**Background**

Research plants move parts through shielded doorways where people may not stand and where the floor must stay clear. They need a ceiling-hung, six-axis jointed robot on a straight overhead track, delivered with a gripper. It reaches through the doorway, takes a part, draws back, turns round and sets the part down.

**Goals**

- Carry 16 kg at the tool flange, gripper included, with the load's centre 150 mm in front of the flange.
- Grip parts of up to 8 kg and keep hold of them if the air supply fails.
- Reach at least 1.45 m from the first turning axis to the wrist centre.
- Travel at least 0.95 m along the track, at 1.3 m/s or more.
- Turn through at least 330° about the upright axis.
- Move the three large axes at 140°/s and the wrist axes at 250°/s or more.
- Return to a taught point within ±0.1 mm.
- Hold every axis still when power fails.
- Let the arm's cables be changed while the robot hangs.

**Constraints**

- 300 sets a year.
- Hangs from a flat concrete ceiling. The face that the arm bolts to lies at most 400 mm below it.
- Track and everything that travels on it, without the arm, stay within 3.5 m of length.
- Complete mass at most 950 kg.
- Indoor use. Motors, gears and electrics sealed to IP65.
- Supply: 400 V three-phase through a separate control cabinet, and air at 6 bar.
- Tool flange to ISO 9409-1-50-7-M6.
- The maker is a machine builder with its own foundry work. Its boring head ends at 100 mm, and it holds hole positions to about 0.02 mm at best.

---

**What the load asks of each joint**

I start with the arm stretched level. Shoulder to elbow is 680 mm, elbow to wrist centre 670 mm along the forearm, and the load sits 308 mm further out. I estimate the link arm at 25 kg, the arm with its motors at 44 kg and the wrist at 14 kg. About the shoulder that makes 157 N × 1.66 m + 137 N × 1.2 m + 432 N × 0.68 m + 245 N × 0.34 m, about 800 N m. A 2.8 kW motor of 9 N m through 125:1 gives 950 N m after losses, and the cycloidal reducer is rated for 1,225 N m. That is enough without a balancer, which would need swing room under the beam.

The elbow needs 157 N × 0.98 m + 137 N × 0.52 m = 225 N m and has 410. The wrist bend needs 157 N × 0.308 m = 48 N m plus the hand's own few, and has 63. The forearm's roll bears the same, and has 63 too. The upright axis lifts nothing. It gets the shoulder's motor and 950 N m for acceleration.

At 125:1, 156°/s is 26 × 125 = 3,250 rpm, inside the large motor's 4,500.

**A track within 400 mm of ceiling**

The cable chain bends at 250 mm radius. With its loop upright it would stand 552 mm high, more than the whole allowance. I lay it on its side in trays just below the beam, where it takes 45 mm of height and its loop rolls to and fro under the beam's left end and a little past it.

The beam is a box of 400 × 100 mm in S355 with a 16 mm wall. About 414 kg travels on it. At mid-span between hangers 2,370 mm apart it sags F·L³/48EI = 0.23 mm. An 8 mm wall would sag 0.37 mm and leave the M12 hanger screws only 8 mm of thread.

Four runner blocks, 550 mm apart along and 300 mm across, run on two size 30 rails. With the arm stretched sideways the worst block sees about 3 kN against a rating of 38.7 kN. A 22-tooth pinion runs in a ground rack, 220 mm a turn behind a 7:1 gearbox. A jack bolt sets its backlash to 0.08 mm at the tightest place. Rails and rack lie against shoulders on strips welded to the beam. All these seats are ground in one holding after welding, because the box section itself is neither flat nor straight enough.

Shock absorbers of 1,360 J end the travel, against an expected 715 J. Eight M20 studs carry everything. Their 59 mm of free thread bends with 4,000 N / 8 × 29.5 mm / 476 mm³ = 31 MPa at the drive's peak thrust, and with 132 MPa when a buffer stops the carriage at 17 kN, against a yield of 640. Sixteen screw anchors hold the ceiling plates; their hold in the buyer's concrete isn't shown and has to be worked out.

**Turning more than a fixed stop allows**

The cables of the first two axes and all the arm's resolver lines pass down the upright axis. A motor on that axis would block them. It hangs beside it instead and drives a hollow reducer through 26 and 91 teeth, which leaves a 62 mm tube for the cables.

The end stop must survive a crash. Each crush slug with its buffer disc is 54 mm long at 125 mm radius, about 25° of arc. Two of them leave 310° before I count the lug between them, so a fixed stop can't give 330°. I use a loose ring that trails between the slugs until its tab meets a block on the column. That gives ±185°.

The 18 mm slugs are soft aluminium that flows at about 120 MPa, or 30 kN. The drive's peak is 2,400 N m / 0.125 m = 19 kN, so only a crash deforms them, and then they are replaced. Shoulder and elbow use the same idea, with a cast lug running in a groove.

**Keeping the wrist light and slim**

Wrist motors placed in front of the elbow would move 11.4 kg forward by about 0.8 m and add some 90 N m at the shoulder. I put all three behind the elbow and drive the wrist through nested shafts of 30, 20 and 10 mm.

The inner shaft spans 682 mm between needle bearings and would whirl near 2,600 rpm, yet it turns at 4,100. A PTFE bush at mid-length halves the span and raises the whirling speed about fourfold.

Strain-wave units of 80, 80 and 50:1 suit the short wrist. The forearm's unit is rated for 258 N m of tilting, but peak moves of shoulder or elbow bring 400 N m there. A separate 90 × 115 × 13 mm crossed roller bearing carries the wrist.

**Pieces and how they are made**

Column, link arm, arm and fork are A356 sand castings. At 300 a year, patterns and cores suit these hollow shapes. They ask for 1.5 to 2° of draft on most walls and 3 mm of stock on machined faces. The base is ductile iron. Its weight loads no turning axis, and its collar takes the end stop's blow.

The wrist's round housings are turned from 6061-T6, with related bearing seats cut in one chucking where they can be. Reducer seats over 100 mm are milled, gauged and milled to size. Steel plates, sheet covers and trays are laser-cut. Where three dowels carry the stop's shear, the pieces that slip over them are reamed 0.03 mm large, because hole positions scatter. Two zones of 0.025 mm can ask for 0.05, so this play must still be raised to that.

Motors, reducers, rails, rack, chain, gripper and the rotary feed-through for air and signals are bought.

**Cables, assembly and service**

Power, data and air follow the chain to sockets on the base and to a coupler on the carriage. The forearm's bundle passes outside the column and through two lined tunnels in the link arm. One board in a sealed box on the base reads all seven resolvers.

The robot is built, wired and filled with oil on the bench. The beam is hung and levelled. The arm is then raised until its two locating pins, one round and one diamond, enter the carriage, and eight M16 bolts hold it. A covered window of 100 × 160 mm in the base lets a hand reach the cable clamp and coil while the robot hangs.

**Check against the brief**

- Payload 16 kg: met on static torque at every axis. The shoulder is tightest, at 800 of 950 N m. The castings' strength and fatigue at peak torque must still be calculated.
- Grip: met with air. Two jaws of 550 N on rubber at 0.6 friction hold 660 N against 78 N of weight. A spring in the gripper keeps the grip without air; its hold on 8 kg is to be tested.
- Reach: met, 0.26 + 0.68 + 0.68 = 1.62 m against 1.45.
- Travel and speed: met, 1.08 m between the controller's limits against 0.95, at 1.47 m/s against 1.3.
- Upright axis: missed so far. It turns through 370°, but the hose package bends too tightly at both ends of that range, and 330° clear of the tight bend isn't shown yet.
- Axis speeds: met, 156°/s for the large axes against 140, and 330, 330 and 615°/s at the wrist against 250.
- Repeatability ±0.1 mm: to be tested. The track's 0.08 mm of backlash is one known share. The upright axis's gears add 0.14 / 91 / 35.7 × 1,770 mm = 0.08 mm at full reach. Before release I must sum these with the reducers' shares.
- Holding without power: every motor has a spring-applied brake, to be proved on each robot. The brakes' torque isn't specified yet; the shoulder's needs at least 800 / 125 = 6.4 N m.
- Cable change while hanging: provided for, to be tried.
- Ceiling to arm face: met, 362 of 400 mm.
- Length: met, about 3.03 of 3.5 m, from the chain's tray to the track motor at full travel.
- Mass: met by estimate, 835 of 950 kg.
- IP65: to be tested. Base and column stay open inside, so the cables there are jacketed and the motor is a sealed one.
- Supply and tool flange: met, with 400 V motors, a 6 bar gripper, and seven M6 and a 6 mm pin hole on a 50 mm circle.

Some weak spots stay open. The hose package bends more tightly than its cables are made for at the ends of the upright axis's range and the shoulder's, so it is a wearing part. Some of these cables carry 400 V, so before release the controller must stop both axes short of that bend, and if that leaves the upright axis under 330° the package needs longer loops. Still to be worked out are the angles at which the package reaches the smallest radius its cables allow, and from them both limits and the length of the loops. The model doesn't have these changes yet: it still lets both axes turn into that bend, and the loops are still the shorter ones. Some poses inside the axis ranges bring the wrist against the beam or the tool against the fork, and the controller's work envelope must bar them. The column has thick junctions where shrinkage is likely, so the first castings are X-rayed there.

design.py (build123d, millimetres) builds the pieces and their assembly, and ends with product, the parts list, where each made piece names the folder of its shop programs. Its other words: bodies: what moves as one, the first standing still; joins: how the copies of a body hold; joints: a tree, each at 0 in the pose drawn; lifts_off: kept on by its weight, or free to be pulled out; stops: copies that meet at the end of a range; couples: gears, screws, belts and cables; followers: pushed along until they touch; order: each copy with the way it comes from, and how far; show: about six seconds of the product at work; stands: false if it is held, hung or bolted down; mounted: what a wall, door or bench holds; pushed: stays until it is moved on; yearly: how many are made in a year; spec: the ratings, loads, sizes and flows of such a product; drives: what moves each axis; tools: tool points with their payload; harnesses: wires and cables with their ends, holds and runs, cut to length; tolerances: datums, sizes and fits that matter, by piece. Part 1 of 6:

FILE: design.py
"""Ceiling-hung six-axis arm of the 16 kg class on a linear track, with its hose package and gripper."""

import math
from bisect import bisect
from functools import cache
from itertools import accumulate
from typing import NamedTuple

from build123d import *


# ---------------------------------------------------------------- kinds of size

PITCH = {3: 0.5, 4: 0.7, 5: 0.8, 6: 1, 8: 1.25, 10: 1.5, 12: 1.75, 16: 2, 20: 2.5}  # ISO 261 coarse threads
CLEARANCE = {3: 3.4, 4: 4.5, 5: 5.5, 6: 6.6, 8: 9, 10: 11, 12: 13.5, 16: 17.5, 20: 22}  # ISO 273 medium
COUNTERBORE = {3: 6, 4: 8, 5: 10, 6: 11, 8: 15, 10: 18, 12: 20, 16: 32}
CAP_HEAD = {3: (5.5, 2.5), 4: (7, 3), 5: (8.5, 4), 6: (10, 5), 8: (13, 6), 10: (16, 8), 12: (18, 10), 16: (24, 14)}  # ISO 4762: head, socket
HEX_HEAD = {6: (10, 4), 8: (13, 5.3), 10: (16, 6.4), 12: (18, 7.5), 16: (24, 10)}  # ISO 4017: flats, height
LEAD = 0.5  # lead-in chamfer of seats, spigots and shaft ends
EDGE = -LEAD  # marks a chamfered corner of a profile
SLIP = 0.03  # play of a spigot or sliding shaft
TIGHT = 0.01  # interference of a bearing on its journal, half of it in its seat
DOWEL_POSITION = 0.025  # zone of the holes where a piece slips over several round dowels
DIAMOND, DIAMOND_PLAY = {6: (1, 4.5), 16: (3, 12)}, 0.02  # head of a diamond locating pin, f7: land, waist
DIAMOND_TIGHT = 0.02  # interference of its shank, p6
STOCK = 3  # machining stock on castings
DRAFT = 2


class Stop(NamedTuple):
    """The end stops of an axis: at a radius, a slug of soft aluminium is crushed between two flat faces."""
    radius: float
    slug: float
    length: float
    lug: float = 0  # the length of a cast lug that runs in a groove between the slugs


class Holes(NamedTuple):
    """Like holes in the face that looks along way and lies at level. Points are (y, z), (x, z) or (x, y)."""
    way: str
    level: float
    points: list
    d: float
    depth: float
    kind: str = "drill"  # drill, tap or ream
    through: bool = True
    head: tuple = None  # counterbore: diameter, depth
    pitch: float = None
    point: float = 140


class Seat(NamedTuple):
    """A stepped bore in the face that looks along way. Steps are (diameter, level of the floor, lead-in or 0)."""
    way: str
    level: float
    centre: tuple
    steps: list


class Cover(NamedTuple):
    """A cover of the wrist: its radius about A5, its height."""
    radius: float
    height: float
    points: list


class Shaft(NamedTuple):
    """One of the three nested shafts: keys are the middles of its keyways, cups (diameter, from, to) the seats in its bore."""
    d: float
    wall: float
    ends: tuple
    keys: tuple = ()
    cups: tuple = ()
    grooves: tuple = ()


class Motor(NamedTuple):
    frame: float
    length: float
    pilot: float
    bolt_square: float
    screw: int
    shaft: float
    shaft_length: float
    key: float


class Reducer(NamedTuple):
    """Levels count from the face that the flange seats on, toward the output."""
    flange: float
    flange_level: float
    body: float
    back: float
    output: float
    face: float
    bore: float
    screw: int
    bolts: list
    output_screw: int
    output_bolts: list


def polar(radius, angle, centre=(0, 0)):
    return (centre[0] + radius * math.cos(math.radians(angle)), centre[1] + radius * math.sin(math.radians(angle)))


def circle_of(count, diameter, start=0):
    return [polar(diameter / 2, start + 360 * k / count) for k in range(count)]


def groups_of(count, diameter, start, spread):
    return [polar(diameter / 2, start + 360 * k / count + a) for k in range(count) for a in spread]


def square_of(width, height, centre=(0, 0)):
    return [(centre[0] + u * width / 2, centre[1] + v * height / 2) for u in (-1, 1) for v in (-1, 1)]


def about(centre, points):
    return [(centre[0] + u, centre[1] + v) for u, v in points]


def turned_by(angle, points):
    return [polar(v, angle + 90, polar(u, angle)) for u, v in points]


def radial(centre, axis, out):
    """The way of a hole that points away from an axis; its level is then a radius."""
    return Plane(centre, axis, out)


def clear(way, level, points, screw, depth, sunk=0):
    return Holes(way, level, points, CLEARANCE[screw], depth, head=(COUNTERBORE[screw], sunk) if sunk else None)


def tapped(way, level, points, screw, depth, through=False, pitch=None):
    return Holes(way, level, points, screw, depth, "tap", through, pitch=pitch or PITCH[screw])


def reamed(way, level, points, d, depth, through=False):
    return Holes(way, level, points, d, depth, "ream", through)


def notch(way, level, point=(0, 0)):
    """The V that a gauge cartridge's pin drops into."""
    return Holes(way, level, [point], 4, 0.8, through=False, point=118)


# ---------------------------------------------------------------- axes

HANG = 820  # from the base face down to the shoulder's underside
SHOULDER = (-260, -675)  # A2 from A1 and from the base face
LINK_LENGTH = 680
ARM_OFFSET = 120  # A4 beside A3
ARM_LENGTH = 670
HAND_LENGTH = 158
A2_POSE, A3_POSE = 32, -28
TRAVEL = (-500, 600)
A1_RANGE, A2_RANGE, A3_RANGE = (-185, 185), (-155, 35), (-130, 154)
A4_RANGE, A5_RANGE, A6_RANGE = (-350, 350), (-130, 130), (-350, 350)
OVERRUN = 2  # degrees from a software limit to its buffer
# A buffer disc takes a slow touch. Its slug flows at 120 MPa, so it bears the drive's peak torque, takes a crash, and is then renewed.
# With 16 kg at full speed A1 brings 650 J, A2 440 and A3 130. They stop in 17, 15 and 8 mm, at 47, 35 and 20 kN;
# if the drive pushes on at its peak, in 27, 27 and 14 mm, at 65, 56 and 32 kN
A1_STOP, A2_STOP, A3_STOP = Stop(125, 18, 50), Stop(127, 16, 48, 70), Stop(94, 12, 24, 46)
BUFFER_DISC, SLUG_EDGE, SLUG_SPIGOT = 4, 1.5, (6, 8)
LUG_PLAY, LUG_CORNER, LUG_ROOT, GROOVE_CORNER = 2, 2, 4, 3.2
ORIGIN = (0, 0)
# Each axis is mastered in the pose as drawn: the pin of a gauge cartridge on one link feels a notch in the next
GAUGE_REACH, LONG_GAUGE_REACH, GAUGE_PIN = 10, 22, 3  # from the seat to the tip of the pin at rest

# ---------------------------------------------------------------- motors and reducers

MAIN_MOTOR = Motor(130, 240, 110, 102, 8, 24, 40, 8)  # track, A1 and A2
ELBOW_MOTOR = Motor(110, 200, 95, 84, 8, 19, 40, 6)
WRIST_MOTOR = Motor(90, 145, 60, 70, 6, 14, 30, 5)
MOTOR_FLANGE, MOTOR_PILOT = 13, 4
SOCKET_SPACING, SOCKET_BACK, SOCKET_HEIGHT = 36, 20, 14  # power and resolver sockets on the end cap
# Pilots are h7 in seats H7. Seats over 100 are past the boring head: they are milled, gauged and milled to size
A1_REDUCER = Reducer(250, 22, 210, -18, 180, 67, 92, 10, circle_of(12, 230, 25), 12, groups_of(3, 140, 0, (-24, 0, 24)))
A2_REDUCER = Reducer(222, 22, 186, -18, 160, 67, 30, 10, circle_of(12, 204, 15), 12, groups_of(3, 120, 60, (-24, 0, 24)))
A3_REDUCER = Reducer(160, 18, 130, -15, 112, 50, 26, 8, circle_of(12, 145, 15), 10, groups_of(3, 84, 0, (-30, 0, 30)))
A4_REDUCER = Reducer(110, 10, 90, -26, 80, 22, 44, 4, circle_of(12, 102, 15), 5, circle_of(8, 64, 22.5))
A5_REDUCER = Reducer(107, -10, 86, -20, 60, 24, 22, 5, circle_of(8, 96, 22.5), 5, circle_of(10, 38, 18))
A6_REDUCER = Reducer(92, 7, 70, -20, 56, 16, 22, 4, circle_of(12, 81, 135), 4, circle_of(8, 44, 22.5))
MAIN_RATIO, WRIST_RATIO, FLANGE_RATIO = 125, 80, 50
A1_MODULE, A1_PINION_TEETH, A1_WHEEL_TEETH = 2, 26, 91
A1_MOTOR_ANGLE = 70
A1_MOTOR_AT = polar(A1_MODULE * (A1_PINION_TEETH + A1_WHEEL_TEETH) / 2, A1_MOTOR_ANGLE)
BACKLASH, A1_BACKLASH = 0.04, 0.1  # taken off the teeth of each gear; more off the A1 pinion, whose centres are fixed
INPUT_SEAL = (40, 62, 7)  # DIN 3760
O_RING_CORD, O_RING_GROOVE = 3, (4, 2.4)  # width and depth
MOTOR_SEAL = (30, 47, 7)  # DIN 3760, in the main motors' oil-tight flange
# the post that holds a gauge cartridge spans two screws of the A6 reducer
GAUGE_POST, GAUGE_LEVEL = (30, 8, 20), 14
GAUGE_POST_SCREWS = clear("+Z", GAUGE_POST[2], circle_of(2, math.dist(*A6_REDUCER.bolts[:2])), 4, GAUGE_POST[2])
GAUGE_POST_TAP = tapped("+Y", GAUGE_POST[1] / 2, [(0, GAUGE_LEVEL)], 6, GAUGE_POST[1], True)
GAUGE_BOSS = (38, 16)

# ---------------------------------------------------------------- base: z = 0 is its foot, the connector pad looks along +X

BASE_TURN = -52
FOOT_DIAMETER, FOOT_HEIGHT = 470, 34
BASE_FLOOR, BASE_END, A1_FACE = -305, -329, -325
STOP_COLLAR, STOP_COLLAR_END = (230, 272), -356  # bore and outside
BASE_OUTSIDE = [(FOOT_DIAMETER, STOCK), (FOOT_DIAMETER - 3, -36, 8), (286, -44, 34), (STOP_COLLAR[1], STOP_COLLAR_END - STOCK)]
BASE_INSIDE = [(260, STOCK), (242, BASE_FLOOR + STOCK, 35)]
PAD_FACE, PAD_WIDTH, PAD_TOP, PAD_END = 152, 124, -62, -304
BASE_WINDOWS = [(-112, 52, 60), (-238, 76, 56)]  # behind the connector plate and the board box: level, width, height
WINDOW_RADIUS, WINDOW_DEPTH = 10, 42
# Under a cover on the far side, a hand reaches the clamp and the coil of the cable set, which is changed with the robot hanging
SERVICE_LEVEL, SERVICE_WINDOW, SERVICE_COVER = -170, (100, 160, 20), (134, 194, 3)
SERVICE_PAD_WIDTH, SERVICE_PAD_END = 138, -274
SERVICE_SCREWS = [(u, v) for u in (-59, 59) for v in (-86, 0, 86)]
BASE_COVER_TAPS = tapped("-X", -PAD_FACE, about((0, SERVICE_LEVEL), SERVICE_SCREWS), 5, 11)
BASE_BOLTS = clear("-Z", -FOOT_HEIGHT - 8, groups_of(4, 410, 45, (-9, 9)), 16, FOOT_HEIGHT + 8)._replace(head=(38, 8))  # spot faces for a socket
# A round pin places the foot on the carriage; a diamond pin, its lands square to the line between the two, clocks it
BASE_PINS = reamed("+Z", 0, circle_of(2, 410, 90), 16, 18)
BASE_PIN_POSITION = 0.05
BASE_SEAT = Seat("-Z", STOP_COLLAR_END, ORIGIN, [(STOP_COLLAR[0], BASE_END, 0), (A1_REDUCER.output, A1_FACE, LEAD), (110, A1_FACE + 9, 0), (90, A1_FACE + 19, 1), (80, BASE_FLOOR + STOCK, 0)])
# A1 is filled from the drain under its pinion until oil shows at this vent; then 70 cm3 are let out again, which leaves 13 % of air
# over the oil and the main bearing in it. A breather that opens at 0.2 bar shuts the vent
BASE_OIL = tapped(radial((-54, 0, A1_FACE + 6), (0, 1, 0), (-6, 0, 1)), 87, [ORIGIN], 12, 16, pitch=1.5)
BASE_OIL_WAY = Holes(BASE_OIL.way, BASE_OIL.level, [ORIGIN], 9, BASE_OIL.level, through=False, point=118)
BASE_REDUCER_BOLTS = clear("+Z", BASE_FLOOR + STOCK, A1_REDUCER.output_bolts, 12, BASE_FLOOR + STOCK - A1_FACE, STOCK)
BASE_PLATE_TAPS = tapped("+X", PAD_FACE, square_of(66, 66, (0, BASE_WINDOWS[0][0])), 5, 9)
BASE_BOX_TAPS = tapped("+X", PAD_FACE, square_of(106, 108, (0, BASE_WINDOWS[1][0])), 5, 12)
BASE_EARTH_TAP = tapped("+X", PAD_FACE, [(36, -163)], 6, 10)
EARTH_WASHER = (6.4, 11, 0.7)  # DIN 6798
BASE_CLAMP_TAP = tapped("+X", PAD_FACE, [(0, -186)], 8, 28.2, True)

# ---------------------------------------------------------------- column: the base's levels, the shoulder toward -X

A1_SEAT = A1_FACE - A1_REDUCER.face
DISC_DIAMETER, DISC_TOP, NECK_DIAMETER = 446, -420, 260
DECK_TOP, DECK_BOTTOM = -443, -468
COLUMN_WALL = 12
COLUMN_ROWS = [(428, -190, 180, -180, 178, (2, 2), 0), (462, -206, 162, -168, 143, (2.5, 2.2), 0), (505, -240, 140, -140, 120, (3.4, 2.4), 0),
               (560, -292, 112, -98, 116, (4.2, 2.6), 0), (620, -335, 52, -56, 116, (4.5, 3), 0), (690, -350, -26, -38, 115, (4.5, 3), 0),
               (755, -338, -98, -36, 113, (4.5, 3), 0), (802, -310, -186, -34, 110, (4.5, 3), 0)]  # depth, x from and to, far and near side
COLUMN_CHEEK = [(-84, -480, 10), (50, -480, 10), (54, -596, 24), (-36, -684, 14), (-84, -690, 10)]
COLUMN_RIBS, COLUMN_RIB_FACE = ([(-128, -696, 4), (-84, -630, 4), (-70, -696, 4)], [(-158, -558, 4), (-128, -508, 4), (-128, -558, 4)]), -121
COLUMN_STRIP = (26, 88)
COLUMN_LUG = ((-192, -92, -492), 38, (26, 44, 76))  # lifting pad: middle, lean, size
BARREL_DIAMETER, BARREL_FACE, BARREL_BACK = 288, -122, 45
A2_SEAT = BARREL_FACE + A2_REDUCER.flange_level
MOTOR_WALL, BARREL_ROOM = 22, 246
NICHE = (-46, 14)  # corner of the room for the A1 motor
HAND_BAY, HAND_BAY_AT = (120, 100, 35), (-52, -562)  # lets a hand past the A1 motor to the clamp behind it
MOTOR_PAD, MOTOR_PAD_RADIUS, A2_MOTOR_PAD = 152, 25, 200
COLUMN_FACE_TOP = -496
COLUMN_WINDOW, COLUMN_WINDOW_AT, COLUMN_WINDOW_FLOOR = (36, 72, 17), (-106, -544), -92
COLUMN_A1_SEAT = Seat("+Z", A1_SEAT, ORIGIN, [(A1_REDUCER.body, A1_SEAT - 20, 1), (196, DECK_TOP, 0), (70, DECK_TOP - 10, LEAD), (62, DECK_BOTTOM - 6, 0)])
COLUMN_A1_TAPS = tapped("+Z", A1_SEAT, A1_REDUCER.bolts, 10, 21)
# A1 turns more than once, so the two slugs in the gap of the base's collar trail a loose ring until its tab meets the horn of a block
# on the column. Slug, tab and horn then lie in one line with their faces square to it, and the ring only guides the tab
STOP_RING, STOP_TAB_REACH, STOP_TAB_ANGLE = (210.6, 226, 25), 150, 22  # bore, outside, thickness; from the tab to a slug that touches it
STOP_BLOCK, STOP_BLOCK_HALF, STOP_BLOCK_TURN = (264, 302, 40), 50, 230  # its foot, a segment: bore, outside, height
STOP_HORN, STOP_HORN_ANGLE, STOP_HORN_FACE = ((STOP_BLOCK[0], 50), (278, 77)), 45, 74  # bores and heights; from the middle of that slug
STOP_CIRCLE, STOP_RING_SWING = sum(STOP_BLOCK[:2]) / 2, 180 + STOP_TAB_ANGLE - STOP_HORN_ANGLE
STOP_GAP_AT, STOP_LEVEL = STOP_BLOCK_TURN - 180, -346
A1_SLUGS = [STOP_GAP_AT - BASE_TURN + s * (A1_RANGE[1] + OVERRUN - STOP_RING_SWING + STOP_TAB_ANGLE) for s in (-1, 1)]
# A flat on the base's rim lets each slug out past the cam ring, once it is drawn off its seat
SLUG_FLAT, SLUG_FLAT_END, SLUG_FLATS = 129, -290, [A1_SLUGS[0] + 10, A1_SLUGS[1] - 10]
BASE_SLUG_HOLES = [Holes(radial((*polar(A1_STOP.radius, a), STOP_LEVEL), (0, 0, 1), (*polar(1, a + turn), 0)), -(A1_STOP.length + BUFFER_DISC) / 2,
                         [ORIGIN], SLUG_SPIGOT[0], SLUG_SPIGOT[1] + 1, through=False, point=118) for a, turn in zip(A1_SLUGS, (90, -90))]
STOP_BLOCK_BOLTS = clear("+Z", STOP_BLOCK[2], groups_of(1, STOP_CIRCLE, 0, (-46, -38, -24, 24, 38, 46)), 10, STOP_BLOCK[2])
# The dowels are tight in the column; cam ring and block slip over them, so any block fits any column
STOP_PIN = 12
STOP_BLOCK_PINS = reamed("-Z", 0, groups_of(1, STOP_CIRCLE, 0, (-31, 0, 31)), STOP_PIN + SLIP, 18)
COLUMN_STOP_TAPS = tapped("+Z", DISC_TOP, turned_by(STOP_BLOCK_TURN, STOP_BLOCK_BOLTS.points), 10, 20)
COLUMN_STOP_PINS = reamed("+Z", DISC_TOP, turned_by(STOP_BLOCK_TURN, STOP_BLOCK_PINS.points), STOP_PIN, 16)
COLUMN_RING_TAPS = tapped("+Z", DISC_TOP, groups_of(1, 278, STOP_GAP_AT, (-105, -45, 45, 105)), 6, 14)
POST_ANGLES, POST_SCREWS = (186, 244), [(212, -8), (212, 8)]
COLUMN_POST_TAPS = tapped("+Z", DISC_TOP, [p for a in POST_ANGLES for p in turned_by(a, POST_SCREWS)], 5, 16, True)
COLUMN_MOTOR_SEAT = Seat("-Z", DECK_BOTTOM, A1_MOTOR_AT, [(MAIN_MOTOR.pilot, DECK_BOTTOM + 5, LEAD), (76, DECK_BOTTOM + MOTOR_PILOT + O_RING_GROOVE[1], 0), (62, DECK_BOTTOM + 42, 0)])
COLUMN_MOTOR_TAPS = tapped("-Z", DECK_BOTTOM, square_of(MAIN_MOTOR.bolt_square, MAIN_MOTOR.bolt_square, A1_MOTOR_AT), 8, 14)
COLUMN_A2_SEAT = Seat("-Y", BARREL_FACE, SHOULDER, [(226, A2_SEAT, 0), (A2_REDUCER.body, A2_SEAT + 20, 1)])
COLUMN_A2_TAPS = tapped("-Y", A2_SEAT, about(SHOULDER, A2_REDUCER.bolts), 10, 21)
COLUMN_A2_MOTOR_SEAT = Seat("+Y", BARREL_BACK, SHOULDER, [(MAIN_MOTOR.pilot, BARREL_BACK - 5, LEAD), (INPUT_SEAL[1], BARREL_BACK - 14, 1), (46, BARREL_BACK - MOTOR_WALL, 0)])
COLUMN_A2_MOTOR_TAPS = tapped("+Y", BARREL_BACK, square_of(MAIN_MOTOR.bolt_square, MAIN_MOTOR.bolt_square, SHOULDER), 8, 14)
COLUMN_STAY_TAP = tapped("-Y", BARREL_FACE + 4, [(12, -610)], 10, 30, True)
COLUMN_CLAMP_TAP = tapped("+Z", DISC_TOP, [(-22, -192)], 8, 19, True)
COLUMN_INNER_TAP = tapped("-Y", BARREL_FACE + 4, [(-18, -560)], 8, 15, True)
COLUMN_RIB_TAP = tapped("-Y", COLUMN_RIB_FACE, [(-103, -684)], 6, 12)
COLUMN_SPARE_TAPS = tapped("-Y", BARREL_FACE + 4, [(-50, -594), (8, -594)], 5, 8)
A2_GAUGE_ANGLE = 60
A2_GAUGE_AT = polar(150, A2_GAUGE_ANGLE, SHOULDER)
COLUMN_GAUGE_TAPS = tapped("-Y", BARREL_FACE, about(A2_GAUGE_AT, turned_by(A2_GAUGE_ANGLE - 90, GAUGE_POST_SCREWS.points)), 4, 12)
# A2 and A3 are filled to their upper plugs; then an eighth of the oil is let out again
COLUMN_OIL = [tapped("+Y", BARREL_BACK, about(SHOULDER, circle_of(2, 154, 90)), 12, MOTOR_WALL, True, 1.5)]
COLUMN_A1_OIL = tapped("+Y", A1_MOTOR_AT[1] + MAIN_MOTOR.frame / 2, [(A1_MOTOR_AT[0], DECK_BOTTOM + 15)], 12, 14, pitch=1.5)  # drains the pinion's well
COLUMN_A1_OIL_WAY = Holes(*COLUMN_A1_OIL[:3], 10.5, 36)
COLUMN_PAD_TAPS = tapped("-Y", BARREL_FACE, square_of(92, 46, (-18, -532)), 8, 22, True)

# ---------------------------------------------------------------- link arm: X from A2 to A3, Z out from the arm's middle plane

ELBOW = (LINK_LENGTH, 0)
LINK_PARTING, LINK_WALL = 156, 12
LINK_ROWS = [(x, -half, half, low, high, (3.4, 4), LINK_PARTING) for x, half, low, high in
             [(0, 140, 131, 222), (80, 131, 131, 224), (210, 114, 130, 221), (350, 100, 120, 213), (480, 94, 108, 204), (580, 98, 104, 194), (680, 99, 104, 172)]]
SHOULDER_FACE, ELBOW_FACE = 128, 100
SHOULDER_HUB = [(282, SHOULDER_FACE), (286, LINK_PARTING), (280, 223, 34)]
ELBOW_HUB = [(201, ELBOW_FACE), (204, LINK_PARTING), (200, 173, 13)]
LINK_ROOM = (70, 572)
LINK_PAD, LINK_PADS = (26, 52), [((196, 14), 224), ((520, 8), 204)]  # two raised pads: middle and top
HUB_CHANNEL = [(258, 162, 9), (258, 198, 9)], [(212, 162, 9), (212, 198, 9)]  # cored round the shoulder hub
LINK_TUNNELS, LINK_TUNNEL = [((92, -24, 252), (160, -16, 172)), ((606, 44, 214), (540, 26, 146))], 58
# Liners cover the edges of the tunnels. Their ends are cut to these outlines: along the tunnel from its mouth, and level
LINER_WALL, LINER_CUTS = 3, ([(-2, 206), (7, 225), (85, 225), (85, 209), (14, 188)], [(-2, 172), (-2, 192), (80, 202), (72, 183), (36, 133)])
A2_FACE = A2_REDUCER.face - A2_SEAT
ELBOW_BARREL_FACE = 94
A3_SEAT = ELBOW_BARREL_FACE - A3_REDUCER.flange_level
A3_FACE = A3_SEAT + A3_REDUCER.face
SHOULDER_FLOOR, ELBOW_FLOOR = 194, 152
LINK_A2_SEAT = Seat("-Z", SHOULDER_FACE, ORIGIN, [(226, 136, 0), (192, A2_FACE - 4, 0), (A2_REDUCER.output, A2_FACE, LEAD)])
LINK_A3_SEAT = Seat("-Z", ELBOW_FACE, ELBOW, [(164, 106, 0), (136, A3_FACE - 4, 0), (A3_REDUCER.output, A3_FACE, LEAD)])
SHOULDER_RECESS = Seat("+Z", 226, ORIGIN, [(204, SHOULDER_FLOOR + 10, 0), (157, SHOULDER_FLOOR, 0)])
ELBOW_RECESS = Seat("+Z", 200, ELBOW, [(172, ELBOW_FLOOR, 0)])
LINK_A2_BOLTS = clear("+Z", SHOULDER_FLOOR, A2_REDUCER.output_bolts, 12, SHOULDER_FLOOR - A2_FACE)
LINK_A3_BOLTS = clear("+Z", ELBOW_FLOOR, about(ELBOW, A3_REDUCER.output_bolts), 10, ELBOW_FLOOR - A3_FACE)
LINK_TIE_TAP = tapped("+Z", SHOULDER_RECESS.steps[0][1], [(89, 8)], 6, 12)
LINK_EARTH_TAP, LINK_EARTH_BOSS = tapped("+Z", 148, [(135, -19)], 6, 10), 18  # on the floor, under the shoulder's tunnel
LINK_EARTH_FACE = Seat("+Z", LINK_EARTH_TAP.level + STOCK, LINK_EARTH_TAP.points[0], [(LINK_EARTH_BOSS + 2, LINK_EARTH_TAP.level, 0)])
LINK_SPARE_TAPS = tapped("+Z", 223, [(146, -48), (146, 48)], 5, 7)
A2_NOTCH = notch(radial((0, 0, GAUGE_LEVEL - BARREL_FACE), (0, 0, 1), (*polar(1, A2_GAUGE_ANGLE + A2_POSE - 180), 0)), 142)
A3_GAUGE_AT = (LINK_LENGTH - 114, 0)
LINK_GAUGE_TAPS = tapped("-Z", ELBOW_FACE, about(A3_GAUGE_AT, turned_by(90, GAUGE_POST_SCREWS.points)), 4, 12)

# ---------------------------------------------------------------- arm: origin on A3, X toward the wrist, Y toward A4

A4_AXIS = (ARM_OFFSET, 0)
ARM_REAR, ARM_FRONT, ARM_WALL = -185, 290, 9
ARM_ROWS = [(x, y0, y1, -half, half, n, 0) for x, y0, y1, half, n in
            [(-191, -32, 272, 55, 8), (-160, -32, 266, 55, 7.5), (-95, -24, 218, 57, 4.5), (0, 5, 198, 59, 3.5), (120, 42, 190, 60, 2.6), (200, 60, 180, 60, 2), (296, 56, 184, 64, 2)]]
ARM_ROOM, ELBOW_ROOM = (-167, 266), 156
ELBOW_BARREL, ELBOW_BARREL_BACK = 216, -64
ARM_WEB, ARM_WEB_THICKNESS = 276, 24
ARM_LUG = [(-78, -100, 4), (-34, -162, 14), (6, -162, 14), (50, -100, 4)]
ARM_GUSSET = [(-44, -144, 4), (-146, -48, 30), (-182, -30, 4), (-182, 20, 4), (-44, 20, 4)]
ARM_EYE = Holes("+Z", ARM_WEB_THICKNESS / 2, [(-14, -146)], 13, ARM_WEB_THICKNESS)
ARM_SPARE_TAP = tapped("+Z", ARM_WEB_THICKNESS / 2 + 3, [(-116, -52)], 5, 10)
ARM_PAD, ARM_PAD_FACE = (-20, 130, 76), 204  # pad for the supplementary load: from, to, width
ARM_PAD_TAPS = tapped("+Y", ARM_PAD_FACE, square_of(110, 48, (55, 0)), 8, 13)
ARM_HOSE_TAP = tapped("+Y", ARM_PAD_FACE, [(116, 0)], 8, 13)
ARM_CLAMP_TAPS = [tapped(radial((200, ARM_OFFSET, 0), (1, 0, 0), (0, -1, 1)), 62, [ORIGIN], 8, 14, True), tapped("-Z", -61, [(-20, 140)], 8, 16, True)]
A3_NOTCH = notch(radial((0, 0, ELBOW_FACE - GAUGE_LEVEL), (0, 0, 1), (*polar(1, 180 + A3_POSE), 0)), 106.5)
ARM_OIL = [tapped(radial((0, 0, -30), (0, 0, 1), (s, -1, 0)), ELBOW_BARREL / 2, [ORIGIN], 12, 16, pitch=1.5) for s in (1, -1)]
ARM_OIL_WAYS = [Holes(h.way, h.level, [ORIGIN], 10.5, 54) for h in ARM_OIL]
ARM_A3_SEAT = Seat("+Z", ELBOW_BARREL_FACE, ORIGIN, [(164, A3_SEAT, 0), (A3_REDUCER.body, A3_SEAT - 17, 1)])
ARM_A3_TAPS = tapped("+Z", A3_SEAT, A3_REDUCER.bolts, 8, 19)
ARM_MOTOR_SEAT = Seat("-Z", ELBOW_BARREL_BACK, ORIGIN, [(ELBOW_MOTOR.pilot, ELBOW_BARREL_BACK + 5, LEAD), (INPUT_SEAL[1], ELBOW_BARREL_BACK + 14, 1), (46, ELBOW_BARREL_BACK + MOTOR_WALL, 0)])
ARM_MOTOR_TAPS = tapped("-Z", ELBOW_BARREL_BACK, square_of(ELBOW_MOTOR.bolt_square, ELBOW_MOTOR.bolt_square), 8, 14)
ARM_EARTH_TAP = tapped("-Z", ELBOW_BARREL_BACK, [(-58, 76)], 6, 10)
ARM_FRONT_SEAT = Seat("+X", ARM_FRONT, A4_AXIS, [(50, ARM_ROOM[1], LEAD)])
HOUSING_CIRCLE = circle_of(6, 72)
ARM_FRONT_TAPS = tapped("+X", ARM_FRONT, about(A4_AXIS, HOUSING_CIRCLE), 8, 17)
ARM_REAR_SEAT = Seat("-X", ARM_REAR, A4_AXIS, [(42, ARM_REAR + 7, LEAD), (39, ARM_ROOM[0], 0)])  # bearing 6806
ARM_REAR_PINS = reamed("-X", ARM_REAR, about(A4_AXIS, [(-75, 44), (75, 44)]), 6, 12)  # centre the belt housing on that bearing
BELT_HOUSING_POINTS = [(ARM_OFFSET + y, z) for y in (-100, 0, 100) for z in (-44, 44)]
ARM_REAR_TAPS = tapped("-X", ARM_REAR, BELT_HOUSING_POINTS, 6, 12)

# ---------------------------------------------------------------- fork: origin on the wrist centre, X along A4, Z along A5

FORK_REAR, FORK_SIDE, FORK_GAP, FORK_RADIUS = -228, 59, 40, 60
FORK_ROWS = [(x, -half, half, -wide, wide, n, 0) for x, half, wide, n in [(-234, 63, 74, 2.8), (-170, 62, 76, 3.2), (-90, 61, 80, 4.5), (0, 60, 84, 7)]]
FORK_ROOT, FORK_THROAT = -72, 50  # tip of the wedge between the cheeks, and its flanks from the swung nose's axis
A5_CROSS, A6_CROSS = -180, -137.4  # cross shafts, set by belts of 510 and 410
MITRE_MODULE, MITRE_TEETH, MITRE_FACE, MITRE_BACK, MITRE_KEY, MITRE_SCREW = 2, 22, 8, 33, 26, 28.5  # levels from the apex
SHIM = 2  # between a mitre gear and its bearing; picked in steps of 0.05 to set the mounting distance
GEAR_BEARING, BEARING_WIDTH = MITRE_BACK + SHIM, 8  # a bearing 6000 behind each mitre gear but the middle shaft's
CARTRIDGE_SPIGOT, CARTRIDGE_SEAT, CARTRIDGE_CIRCLE = 48, 38, circle_of(4, 58, 45)
A5_SEAT = FORK_SIDE
FORK_A5_SEAT = Seat("+Z", A5_SEAT, ORIGIN, [(A5_REDUCER.body, FORK_GAP, LEAD)])
FORK_A5_TAPS = tapped("+Z", A5_SEAT, A5_REDUCER.bolts, 5, 12)
FORK_BEARING_SEAT = Seat("-Z", -FORK_SIDE, ORIGIN, [(90, -47.5, LEAD), (85, -FORK_GAP, 0)])  # bearing 61814
FORK_CROSS_SEATS = [Seat(way, s * FORK_SIDE, (x, 0), [(75, s * CARTRIDGE_SEAT, 0), (CARTRIDGE_SPIGOT, 0, LEAD)]) for way, s, x in (("+Z", 1, A5_CROSS), ("-Z", -1, A6_CROSS))]
FORK_CROSS_TAPS = [tapped(s.way, s.steps[0][1], about(s.centre, CARTRIDGE_CIRCLE), 4, 10) for s in FORK_CROSS_SEATS]
TENSIONER, TENSIONER_THROW = (32, 14), 4  # eccentric roller inside each wrist belt, which is never bent backward
TENSIONER_SPACERS = {"A5 roller spacer": 20, "A6 roller spacer": 3}
FORK_TENSIONER_TAPS = [tapped("+Z", FORK_SIDE, [(-90, -10)], 4, 14), tapped("-Z", -FORK_SIDE, [(-64, 7.5)], 4, 12)]
INNER_BEARING = A6_CROSS + GEAR_BEARING
FORK_BORE = Seat("-X", FORK_REAR, ORIGIN, [(50, INNER_BEARING - 1, LEAD), (26, INNER_BEARING + BEARING_WIDTH, 0), (22, INNER_BEARING + BEARING_WIDTH + 3, 0)])
# The gear rooms of the fork and the swing body are a third full of oil CLP 150; each has a plug to fill and one to drain
FORK_OIL = [tapped(way, s * 63, [(-160, 0)], 12, 16, pitch=1.5) for way, s in (("+Y", 1), ("-Y", -1))]
FORK_OIL_WAYS = [Holes(*h[:3], 10.5, 40) for h in FORK_OIL]
FORK_BOLT_FACE, FORK_GROOVE, FORK_GROOVE_FLOOR = -208, (120, 18, 4.5), 43.5
FORK_BOLTS = clear("-X", FORK_REAR, square_of(100, 40), 6, FORK_BOLT_FACE - FORK_REAR)
A5_GAUGE_LEVEL = 45
FORK_GAUGE = tapped("+Y", FORK_RADIUS, [(0, -A5_GAUGE_LEVEL)], 6, 9)
FORK_GAUGE_WAY = Holes(*FORK_GAUGE[:3], GAUGE_PIN + 0.3, 19)
COVER_REAR, COVER_HALF = -227, 45
COVER_TAIL = [(x, s * y) for x, y in [(-68, 46.5), (-152, 42), (-214, 34)] for s in (-1, 1)]
WRIST_COVER = Cover(56, 21, [(51, 0), (10, -50), (10, 50), *COVER_TAIL])
REDUCER_COVER = Cover(59, 38, [(-36, -50), (-36, 50), *COVER_TAIL])  # on the far cheek
REDUCER_RECESS = Seat("-Z", 0, ORIGIN, [(A5_REDUCER.flange + 2, 15, 0)])
FORK_COVER_TAPS = [tapped(way, s * FORK_SIDE, cover.points, 4, 10) for way, s, cover in (("+Z", 1, REDUCER_COVER), ("-Z", -1, WRIST_COVER))]
COVER_WALL, COVER_GRIP, COVER_EDGE, GASKET = 3, 11, 8, 1
COVER_ROOM = (44, 30)  # radii of the belt's room at A5 and at the rear
WRIST_PAD = (24, 40, 3)  # buffers of A5

# ---------------------------------------------------------------- round pieces of the wrist: diameter and level along A4

HOUSING_REAR, HOUSING_FLOOR, HOUSING_FRONT, A4_SEAT = ARM_FRONT - ARM_LENGTH, -365, -270, -314
# A crossed roller bearing ahead of the A4 reducer carries the wrist: 400 N m at the peak of A2 or A3 is 17 kN of its static 96 kN.
# The hub's register is faced to the measured height of the reducer, so that the two bearings don't strain each other
A4_BEARING, A4_BEARING_SEAT = (90, 115, 13), -286
A4_BEARING_FACE = A4_BEARING_SEAT + A4_BEARING[2]
OUTPUT_SEAL, A4_SEAL = (95, 110, 9), -268  # DIN 3760
HOUSING_OUTSIDE = [(50 - SLIP, -385, EDGE), (50 - SLIP, HOUSING_REAR), (127, HOUSING_REAR, -1.5), (137, -325), (137, -292), (132, HOUSING_FRONT, -1)]
HOUSING_INSIDE = [(40, -385), (40, HOUSING_FLOOR), (A4_REDUCER.body, HOUSING_FLOOR), (A4_REDUCER.body, A4_SEAT, EDGE), (A4_REDUCER.flange + 0.5, A4_SEAT),
                  (A4_REDUCER.flange + 0.5, A4_BEARING_SEAT), (A4_BEARING[1], A4_BEARING_SEAT), (A4_BEARING[1], HOUSING_FRONT, EDGE)]
HOUSING_BOLTS = clear("-Z", HOUSING_REAR, HOUSING_CIRCLE, 8, HOUSING_FLOOR - HOUSING_REAR)
HOUSING_TAPS = tapped("+Z", A4_SEAT, A4_REDUCER.bolts, 4, 12)
CAP_DIAMETER, CAP_FRONT = 131, -249
CAP_OUTSIDE = [(A4_BEARING[1] - SLIP, A4_BEARING_FACE, EDGE), (A4_BEARING[1] - SLIP, HOUSING_FRONT), (CAP_DIAMETER, HOUSING_FRONT, -1), (CAP_DIAMETER, CAP_FRONT, -1)]
CAP_INSIDE = [(105, A4_BEARING_FACE), (105, A4_SEAL), (OUTPUT_SEAL[1], A4_SEAL), (OUTPUT_SEAL[1], CAP_FRONT, -1)]
CAP_BOLTS = clear("+Z", CAP_FRONT, circle_of(12, 122, 15), 3, CAP_FRONT - HOUSING_FRONT, 4)
HOUSING_CAP_TAPS = tapped("+Z", HOUSING_FRONT, CAP_BOLTS.points, 3, 9)
CAP_GAUGE = tapped("-Y", -CAP_DIAMETER / 2, [(0, -254)], 6, 11, True)
A4_FACE, HUB_FACE, HUB_BORE = A4_SEAT + A4_REDUCER.face, -258, 50
COLLAR_BEARING, COLLAR_REAR = A5_CROSS - GEAR_BEARING - 7, HUB_FACE - 5  # bearing 6804
MIDDLE_SEAL, SEAL_RING_BORE = (20, 35, 7), 80  # DIN 3760
# The A4 seal's hard track also clamps the bearing's inner ring; it is ground 0.02 proud of the hub, as the cap's spigot is of its seat
SEAL_RING = [(OUTPUT_SEAL[0], A4_BEARING_FACE), (OUTPUT_SEAL[0], HUB_FACE, -1)], [(SEAL_RING_BORE, A4_BEARING_FACE), (SEAL_RING_BORE, HUB_FACE)]
HUB_OUTSIDE = [(98, A4_FACE - 3, EDGE), (98, A4_BEARING_SEAT), (A4_BEARING[0], A4_BEARING_SEAT), (A4_BEARING[0], A4_BEARING_FACE - 0.5, EDGE),
               (SEAL_RING_BORE + 0.08, A4_BEARING_FACE - 0.5), (SEAL_RING_BORE + 0.08, HUB_FACE, -1)]
HUB_INSIDE = [(A4_REDUCER.output, A4_FACE - 3, EDGE), (A4_REDUCER.output, A4_FACE), (HUB_BORE, A4_FACE), (HUB_BORE, HUB_FACE, EDGE)]
HUB_BOLTS = clear("+Z", HUB_FACE, A4_REDUCER.output_bolts, 5, HUB_FACE - A4_FACE)
COLLAR_OUTSIDE = [(HUB_BORE - SLIP, COLLAR_REAR, EDGE), (HUB_BORE - SLIP, HUB_FACE), (107, HUB_FACE, EDGE), (107, CAP_FRONT + 1), (125, CAP_FRONT + 1, -1),
                  (125, FORK_REAR, -1), (50 - SLIP, FORK_REAR), (50 - SLIP, -213, EDGE)]
COLLAR_INSIDE = [(MIDDLE_SEAL[1], COLLAR_REAR, EDGE), (MIDDLE_SEAL[1], COLLAR_REAR + MIDDLE_SEAL[2]), (29, COLLAR_REAR + MIDDLE_SEAL[2]), (29, COLLAR_BEARING),
                 (32, COLLAR_BEARING), (32, -213, EDGE)]
A4_NOTCH = notch("-Y", -COLLAR_OUTSIDE[2][0] / 2, CAP_GAUGE.points[0])
COLLAR_BOLTS = clear("+Z", FORK_REAR, A4_REDUCER.output_bolts, 5, FORK_REAR - HUB_FACE, 12)
COLLAR_TAPS = tapped("+Z", FORK_REAR, FORK_BOLTS.points, 6, 16.5)
SHAFT, SHAFT_LEAD, GEAR_SEAL = 10, 0.4, (10, 26, 7)  # DIN 3760
KEY, KEY_DEPTH = (3, 12), {10: 1.8, 20: 1.2}  # DIN 6885 A; sunk less deep in the hollow shaft
# A cartridge or the nose holds two bearings, a circlip and a seal; its top is where the seal ends, from the gear's apex
CARTRIDGE_TOP, LONG_CARTRIDGE_TOP, CIRCLIP_DEPTH = 62, A5_SEAT - A5_REDUCER.back, 9
CIRCLIP_GROOVE = (27.2, 1.3)  # DIN 472, 26 x 1.2
BEARING_BORE = [(22, MITRE_BACK), (22, GEAR_BEARING), (26, GEAR_BEARING)]
CARTRIDGE_OUTSIDE = [(CARTRIDGE_SPIGOT - SLIP, MITRE_BACK, EDGE), (CARTRIDGE_SPIGOT - SLIP, CARTRIDGE_SEAT), (70, CARTRIDGE_SEAT, EDGE), (70, 57.5), (74, 57.5),
                     (74, FORK_SIDE, EDGE), (36, FORK_SIDE)]
CARTRIDGE_BOLTS = clear("+Z", FORK_SIDE, CARTRIDGE_CIRCLE, 4, FORK_SIDE - CARTRIDGE_SEAT, 9)
A5_NOTCH = notch("-Y", -CARTRIDGE_OUTSIDE[2][0] / 2, (0, A5_GAUGE_LEVEL))
PULLEY_GAP, PULLEY_WIDTH, PULLEY_KEY = 1, 14, 6.5
SWING_HALF, SWING_FRONT = 44, 50
A6_SEAT, NOSE_FLOOR = 126, CARTRIDGE_TOP
# top of the housing, end of the shaft, middle of its outer key
CROSS_SHAFT, LONG_CROSS_SHAFT = ((top, top + PULLEY_GAP + PULLEY_WIDTH, top + PULLEY_GAP + PULLEY_KEY) for top in (CARTRIDGE_TOP, LONG_CARTRIDGE_TOP))
NOSE_SHAFT = (NOSE_FLOOR, A6_SEAT - 2, A6_SEAT - 11)

NOSE_OUTSIDE = [(CARTRIDGE_SPIGOT - SLIP, MITRE_BACK, EDGE), (CARTRIDGE_SPIGOT - SLIP, SWING_FRONT), (76, SWING_FRONT, EDGE), (76, 97), (94, 107), (94, A6_SEAT, EDGE)]
NOSE_INSIDE = [*BEARING_BORE, (26, NOSE_FLOOR, EDGE), (66, NOSE_FLOOR), (66, 104), (A6_REDUCER.body, 104), (A6_REDUCER.body, A6_SEAT, EDGE)]
NOSE_BOLTS = clear("-Z", SWING_FRONT, circle_of(8, 58, 22.5), 4, NOSE_FLOOR - SWING_FRONT)
NOSE_TAPS = tapped("+Z", A6_SEAT, A6_REDUCER.bolts, 4, 10.5)
A6_GAUGE_ANGLE = 150  # between the first two screws of the reducer
A6_GAUGE_AT = tuple((a + b) / 2 for a, b in zip(*A6_REDUCER.bolts[:2]))
NOSE_ARM_TAP = tapped("-Y", -47, [(0, 119)], 6, 8)
A5_FACE = A5_SEAT - A5_REDUCER.face
SWING_SEATS = [Seat("+Z", CARTRIDGE_SEAT, ORIGIN, [(A5_REDUCER.output, A5_FACE, LEAD)]), Seat("-Z", -CARTRIDGE_SEAT, ORIGIN, [(CARTRIDGE_SPIGOT, A5_FACE - 6, LEAD)]),
               Seat("+X", SWING_FRONT, ORIGIN, [(CARTRIDGE_SPIGOT, 8, LEAD)])]
SWING_HOLES = [clear("+Z", A5_FACE, A5_REDUCER.output_bolts, 5, 6), tapped("-Z", -CARTRIDGE_SEAT, CARTRIDGE_CIRCLE, 4, 10), tapped("+X", SWING_FRONT, NOSE_BOLTS.points, 4, 11.5)]
SWING_OIL = [tapped(way, s * SWING_HALF, [(18, 0)], 12, 21, True, 1.5) for way, s in (("+Y", 1), ("-Y", -1))]
A6_FACE = A6_SEAT + A6_REDUCER.face
# tool flange ISO 9409-1-50-7-M6
FLANGE_OUTSIDE = [(63, A6_FACE - 3, EDGE), (63, HAND_LENGTH, EDGE)]
FLANGE_INSIDE = [(A6_REDUCER.output, A6_FACE - 3, EDGE), (A6_REDUCER.output, A6_FACE), (22, A6_FACE), (22, HAND_LENGTH - 6), (31.5, HAND_LENGTH - 6), (31.5, HAND_LENGTH, EDGE)]
FLANGE_TAPS = tapped("+Z", HAND_LENGTH, circle_of(8, 50)[1:], 6, 11)
FLANGE_PIN = reamed("+Z", HAND_LENGTH, circle_of(1, 50), 6, 8)
FLANGE_BOLTS = clear("+Z", HAND_LENGTH, A6_REDUCER.output_bolts, 4, HAND_LENGTH - A6_FACE, 6)
A6_NOTCH = notch(radial((0, 0, A6_SEAT + A6_REDUCER.flange_level + GAUGE_LEVEL), (0, 0, 1), (*polar(1, A6_GAUGE_ANGLE), 0)), FLANGE_OUTSIDE[0][0] / 2)

# ---------------------------------------------------------------- drive shafts and belts: levels along the arm, from A3

BELT_PITCH, BELT_WIDTH, BELT_BACK = 5, 10, 1  # T5
# at its peak torque A5 pulls its belt with 102 N, on 15 teeth
MOTOR_TEETH, SHAFT_TEETH, WRIST_TEETH, PIVOT_TEETH = 32, 30, 30, 24
MOTOR_SPACING, MOTOR_RISER, MOTOR_FACE, A6_MOTOR_FACE = 100, 96, -240, -267
A4_PULLEY, A5_PULLEY = -200, -223  # rear faces
A4_MOTOR_FACE = MOTOR_FACE + A4_PULLEY - A5_PULLEY  # stepped forward with its belt, which so runs on the shaft
CLAMP_WIDTH, CLAMP_SLIT = 8, 1  # slit hubs, each drawn shut by a screw M3
A4_INPUT_END = A4_REDUCER.back - 16
NEEDLES = {"HK2010": (20, 26, 10), "HK1010": (10, 14, 10)}  # DIN 618
STEADY_BUSH = (SHAFT + 0.2, 13.1, 15)  # yields to the drawn bore of the middle shaft, and carries no load
INNER_SEAL, MIDDLE_END = (10, 14.3, 3), ARM_LENGTH + A5_CROSS - 18  # the rubber is 0.3 over its seat
OUTER_SHAFT = Shaft(30, 2.5, (A4_PULLEY - CLAMP_WIDTH, ARM_LENGTH + A4_SEAT + A4_REDUCER.back), cups=[(26, A4_PULLEY - CLAMP_WIDTH, A4_PULLEY - CLAMP_WIDTH + 10)])
MIDDLE_SHAFT = Shaft(20, 3.5, (A5_PULLEY, MIDDLE_END), (A5_PULLEY + PULLEY_WIDTH - PULLEY_KEY, ARM_LENGTH + A5_CROSS - MITRE_KEY),
                     [(14, A5_PULLEY, A5_PULLEY + 10), (14, MIDDLE_END - INNER_SEAL[2] - 10, MIDDLE_END)],
                     [(19, ARM_LENGTH + COLLAR_BEARING - 1.3, ARM_LENGTH + COLLAR_BEARING)])  # groove DIN 471
INNER_SHAFT = Shaft(SHAFT, SHAFT / 2, (A5_PULLEY - 11, ARM_LENGTH + FORK_BORE.steps[1][1]), [ARM_LENGTH + A6_CROSS + MITRE_KEY])
BALL_BEARINGS = {"6000": (10, 26, 8), "6804": (20, 32, 7), "6806": (30, 42, 7), "61814": (70, 90, 10)}  # ISO 15
COUPLING, COUPLING_HUB = (32, A6_MOTOR_FACE + 7, A5_PULLEY - 1), 10
BELT_HOUSING, BELT_ROOM = (302, 108, 20), (264, 62, 30)  # length, width, corner radius
BELT_ROOM_WALL, DEEP_ROOM = 12, 168  # the room has its full depth only round the A5 belt
BELT_ROOMS = [((ARM_OFFSET + (BELT_ROOM[0] - length) / 2, 0), length, face + BELT_ROOM_WALL) for length, face in ((BELT_ROOM[0], A4_MOTOR_FACE), (DEEP_ROOM, MOTOR_FACE))]
MOTOR_SLIDE = 2.5  # the A4 and A5 motors shift 1 each way on their screws, to slacken and tension their belts
MOTOR_SEATS = [Seat("-X", face, (ARM_OFFSET + k * MOTOR_SPACING, 0), [(WRIST_MOTOR.pilot + abs(k) * MOTOR_SLIDE, max(face, MOTOR_FACE) + BELT_ROOM_WALL + 1, LEAD)])
               for k, face in ((-1, A4_MOTOR_FACE), (1, MOTOR_FACE), (0, A6_MOTOR_FACE))]
MOTOR_TAPS = [tapped("-X", s.level, square_of(WRIST_MOTOR.bolt_square, WRIST_MOTOR.bolt_square, s.centre), 5, 13) for s in MOTOR_SEATS]
BELT_HOUSING_GRIPS = (25, 40, 40)
BELT_HOUSING_BOLTS = [clear("-X", s.level, [p for p in BELT_HOUSING_POINTS if p[0] == s.centre[0]], 6, ARM_REAR - s.level, ARM_REAR - s.level - grip)
                      for s, grip in zip(MOTOR_SEATS, BELT_HOUSING_GRIPS)]
BELT_HOUSING_PINS = reamed("+X", ARM_REAR, ARM_REAR_PINS.points, ARM_REAR_PINS.d + SLIP, 10)
MOTOR_WASHER = (5.3, 10, 1)  # ISO 7089
# Under a lid on the far side, each belt is led onto its motor and plucked through a window, and the coupling is clamped through a hole
BELT_WINDOWS = [((-199, ARM_OFFSET - 39), 18, 42, 6), ((-206, ARM_OFFSET + 55), 30, 70, 6)]  # middle, width, length, corner radius
COUPLING_SCREW = (12, COUPLING[2] - CLAMP_WIDTH / 2)
COUPLING_ACCESS = Holes("-Z", -BELT_HOUSING[1] / 2, [(COUPLING_SCREW[1], ARM_OFFSET + COUPLING_SCREW[0])], 7, 30)
BELT_LID, BELT_LID_AT, BELT_LID_SCREWS = (52, 240, 3), (-212.5, ARM_OFFSET), [(-19, -38), (-19, 113), (19, 113), (11, -113), (8, -10)]
BELT_LID_TAPS = tapped("-Z", -BELT_HOUSING[1] / 2, about(BELT_LID_AT, BELT_LID_SCREWS), 4, 11)

# ---------------------------------------------------------------- round A1, A2 and A3

RING_TOP, RING_STEP, RING_FOOT = -316, -378, 8
RING_OUTSIDE = [(344, DISC_TOP, EDGE), (344, RING_STEP, -1.5), (322, RING_STEP), (322, RING_TOP, -1.5)]
RING_INSIDE = [(NECK_DIAMETER + 0.4, DISC_TOP, EDGE), (NECK_DIAMETER + 0.4, DISC_TOP + RING_FOOT), (304, DISC_TOP + RING_FOOT), (304, RING_TOP, EDGE)]
RING_GROOVES = [(315, -355, -351), (315, -376, -372)]
RING_BOLTS = clear("-Z", DISC_TOP, COLUMN_RING_TAPS.points, 6, RING_FOOT)
RING_STOP_HOLES = [clear("-Z", DISC_TOP, COLUMN_STOP_TAPS.points, 10, RING_FOOT), reamed("-Z", DISC_TOP, COLUMN_STOP_PINS.points, STOP_BLOCK_PINS.d, RING_FOOT, True)]
A1_GAUGE_ANGLE, A1_GAUGE_LEVEL = STOP_GAP_AT, RING_TOP - 7
A1_GAUGE = tapped(radial((0, 0, A1_GAUGE_LEVEL), (0, 0, 1), (*polar(1, A1_GAUGE_ANGLE), 0)), RING_OUTSIDE[-1][0] / 2, [ORIGIN], 6, 10, True)
A1_NOTCH = notch(radial((0, 0, A1_GAUGE_LEVEL), (0, 0, 1), (*polar(1, A1_GAUGE_ANGLE - BASE_TURN), 0)), 137.5)
POST_SHEET, POST_WIDTH = 6, 30
POST_RADII, POST_HEIGHT = (222, 190, 165), 96  # toe, web and tip
TUBE_OUTSIDE = [(70.09, DECK_TOP - 10, EDGE), (70.09, DECK_TOP), (70, DECK_TOP + 1), (70, BASE_FLOOR + 7, -1)]
TUBE_INSIDE = [(62, DECK_TOP - 10, -1), (62, BASE_FLOOR + 7, -1)]
TUBE_SEAL = (70, 90, 10)  # DIN 3760
PINION_HUB, PINION_LEVELS = 44, (8, 26, 41)  # hub, teeth and end from the motor's flange
PINION_SCREW = tapped("-X", -PINION_HUB / 2, [(0, 16)], 6, 11, True)
SHOULDER_COVER = [(156, 0, EDGE), (156, 14, -1.5)]
SHOULDER_COVER_BOLTS = clear("+Z", 14, A2_REDUCER.output_bolts, 12, 14, 9)
ELBOW_COVER = [(168, 0, EDGE), (168, 11, -1.5)]
ELBOW_COVER_BOLTS = clear("+Z", 11, A3_REDUCER.output_bolts, 10, 11, 7)
ELBOW_COVER_NOTCH = ((-100, 38), 80)
ELBOW_CLAMP_TAP = tapped("+Z", ELBOW_COVER[-1][1], [(-40, 62)], 8, ELBOW_COVER[-1][1], True)
STAY = [(10, -14, -1), (10, 0), (16, 0, EDGE), (16, 164, -1)]
STAY_RELIEF = (7.7, -3, 0)  # DIN 76
STAY_TAP = tapped("-Y", -8, [(0, 152)], 8, 16, True)

# ---------------------------------------------------------------- boxes on the base

PLATE_SIZE, PLATE_SHEET = 82, 6
POWER_SOCKET, POWER_CUTOUT = (43, 73, 14), (30, 48)  # heavy-duty bulkhead housing
POWER_SOCKET_SCREWS = square_of(32, 62)
PLATE_TAPS = tapped("+Z", PLATE_SHEET, POWER_SOCKET_SCREWS, 4, PLATE_SHEET, True)
BOX_LEVEL, BOX_FRONT, BOX_SIZE, BOX_ROOM = BASE_WINDOWS[1][0], 216, (124, 124, 6), (94, 112, 7)
BOX_FLOOR = BOX_FRONT - 10
BOX_SCREWS = clear("+X", BOX_FRONT, BASE_BOX_TAPS.points, 5, BOX_FRONT - PAD_FACE, 24)
BOARD, BOARD_HOLES, BOARD_STANDOFF = (88, 104, 1.6), square_of(76, 92), 8
BOX_BOARD_TAPS = tapped("-X", BOX_FLOOR, about((0, BOX_LEVEL), BOARD_HOLES), 3, 7)
# A plate shuts the window behind the box. Its six glands seal the resolver cables and earth their screens to the base
GLAND_PLATE, GLAND_PLATE_SCREWS, GLAND_LENGTH, GLAND_THREAD = (90, 92, 6), square_of(60, 76), 18, 6
GLAND_TAPS = tapped("-Z", 0, [(u, v) for v in (13, -13) for u in (-24, 0, 24)], 12, GLAND_PLATE[2], True, 1.5)
BASE_GLAND_TAPS = tapped("+X", PAD_FACE, about((0, BOX_LEVEL), GLAND_PLATE_SCREWS), 5, 9)
RESOLVER_CABLE = 5.4
SIDE_BOX_AT, SIDE_BOX_SIZE, SIDE_BOX_ROOM = (184, -236), (62, 96, 6), (50, 68, 7)
SIDE_BOX_FROM, SIDE_BOX_TO = BOX_SIZE[0] / 2, 122
SIDE_BOX_BOTTOM = SIDE_BOX_AT[1] - SIDE_BOX_SIZE[1] / 2
BOX_SIDE_TAPS = tapped("+Y", SIDE_BOX_FROM, square_of(44, 82, SIDE_BOX_AT), 5, 10)
BOX_PASSAGE = Holes("+Y", SIDE_BOX_FROM, [(174, SIDE_BOX_AT[1])], 25, 16)
SIDE_BOX_SCREWS = clear("+Y", SIDE_BOX_TO, BOX_SIDE_TAPS.points, 5, SIDE_BOX_TO - SIDE_BOX_FROM, 18)
SIDE_BOX_WALL = 6
SIDE_BOX_SOCKETS = tapped("+Y", SIDE_BOX_TO, [(174, SIDE_BOX_AT[1] + k * 22) for k in (1, 0, -1)], 16, SIDE_BOX_WALL, True, 1.5)
SIGNAL_SOCKETS = {"Data socket": 12, "Signal socket": 8, "Switch socket": 4}  # poles, so that no plug fits another's socket
RING_ARM_AT, RING_ARM_TURN, RING_ARM = (176, 84), 37, ((-12, 96), (-15, 15), (-25, 0))
RING_ARM_SCREWS = clear("-Z", RING_ARM[2][0], [(0, 0), (16, 0)], 6, -RING_ARM[2][0], 10)
SIDE_BOX_ARM_TAPS = tapped("-Z", SIDE_BOX_BOTTOM, [polar(u, RING_ARM_TURN, RING_ARM_AT) for u, _ in RING_ARM_SCREWS.points], 6, 14, True)
RING_ARM_TAP = tapped("+X", RING_ARM[0][1], [(0, RING_ARM[2][0] / 2)], 8, 14)
SWITCH_AT, SWITCH_SIZE = 48, (40, 30, 66)
RING_ARM_SWITCH_TAPS = tapped("-Z", RING_ARM[2][0], [(SWITCH_AT + u, 0) for u in (-13, 13)], 5, 11)

# ---------------------------------------------------------------- track: the base's levels, X along the beam

BEAM_ENDS, BEAM_WIDTH, BEAM_BOTTOM, BEAM_TOP = (-1425, 1135), 400, 94, 194
BEAM_WALL, BEAM_RADIUS = 16, 24
RAIL_SEAT, RAIL_GAUGE, RAIL_ENDS, RAIL_PITCH = 82, 300, (-890, 1030), 80
RAIL_SECTION = [(14, 0), (14, 11.7), (10.25, 15), (10.25, 17.7), (14, 20.8), (14, 26, -1.3)]  # size 30 profile rail
RAIL_HOLES = list(range(RAIL_ENDS[0] + RAIL_PITCH // 2, RAIL_ENDS[1], RAIL_PITCH))
RUNNER_HEIGHT, RUNNER_BOLTS, RUNNERS = 42, square_of(52, 72), square_of(550, RAIL_GAUGE, (15, 0))
RACK_MODULE, RACK_LENGTH, RACK_LINE, RACK_SECTION = 3, 2000, 72, (30, 40)
TRACK_TEETH, TRACK_RATIO, TOOTH_PITCH = 22, 7, 10
RACK_HELIX = math.degrees(math.acos(math.pi * RACK_MODULE / TOOTH_PITCH))
DRIVE_AT = (440, RACK_LINE - TOOTH_PITCH * TRACK_TEETH / math.tau)
RACK_START = DRIVE_AT[0] - 131.5 * TOOTH_PITCH
RACK_PITCH, RACK_BOLT_LINE, RACK_BACK = 125, RACK_LINE + 16, RACK_LINE - RACK_MODULE + RACK_SECTION[0]
RACK_BOLTS = clear("-Z", RAIL_SEAT - RACK_SECTION[1], [(x + RACK_PITCH / 2, RACK_BOLT_LINE) for x in range(0, RACK_LENGTH, RACK_PITCH)], 8, RACK_SECTION[1])
# Each rail and the rack lie against the shoulder of two strips. These are clamped to a flat jig while the beam is welded onto them,
# so that the seams take up the section's bow and twist; the weldment is stress-relieved, and all seats are ground in one holding
SEAT_WIDTH, SEAT_SHOULDER, SEAT_WALL = 32, (8, 4), BEAM_BOTTOM - RAIL_SEAT
SEAT_STOCK, SEAT_RELIEF = 0.5, (3, 1)  # ground off seat and shoulder; the groove that the wheel runs out in
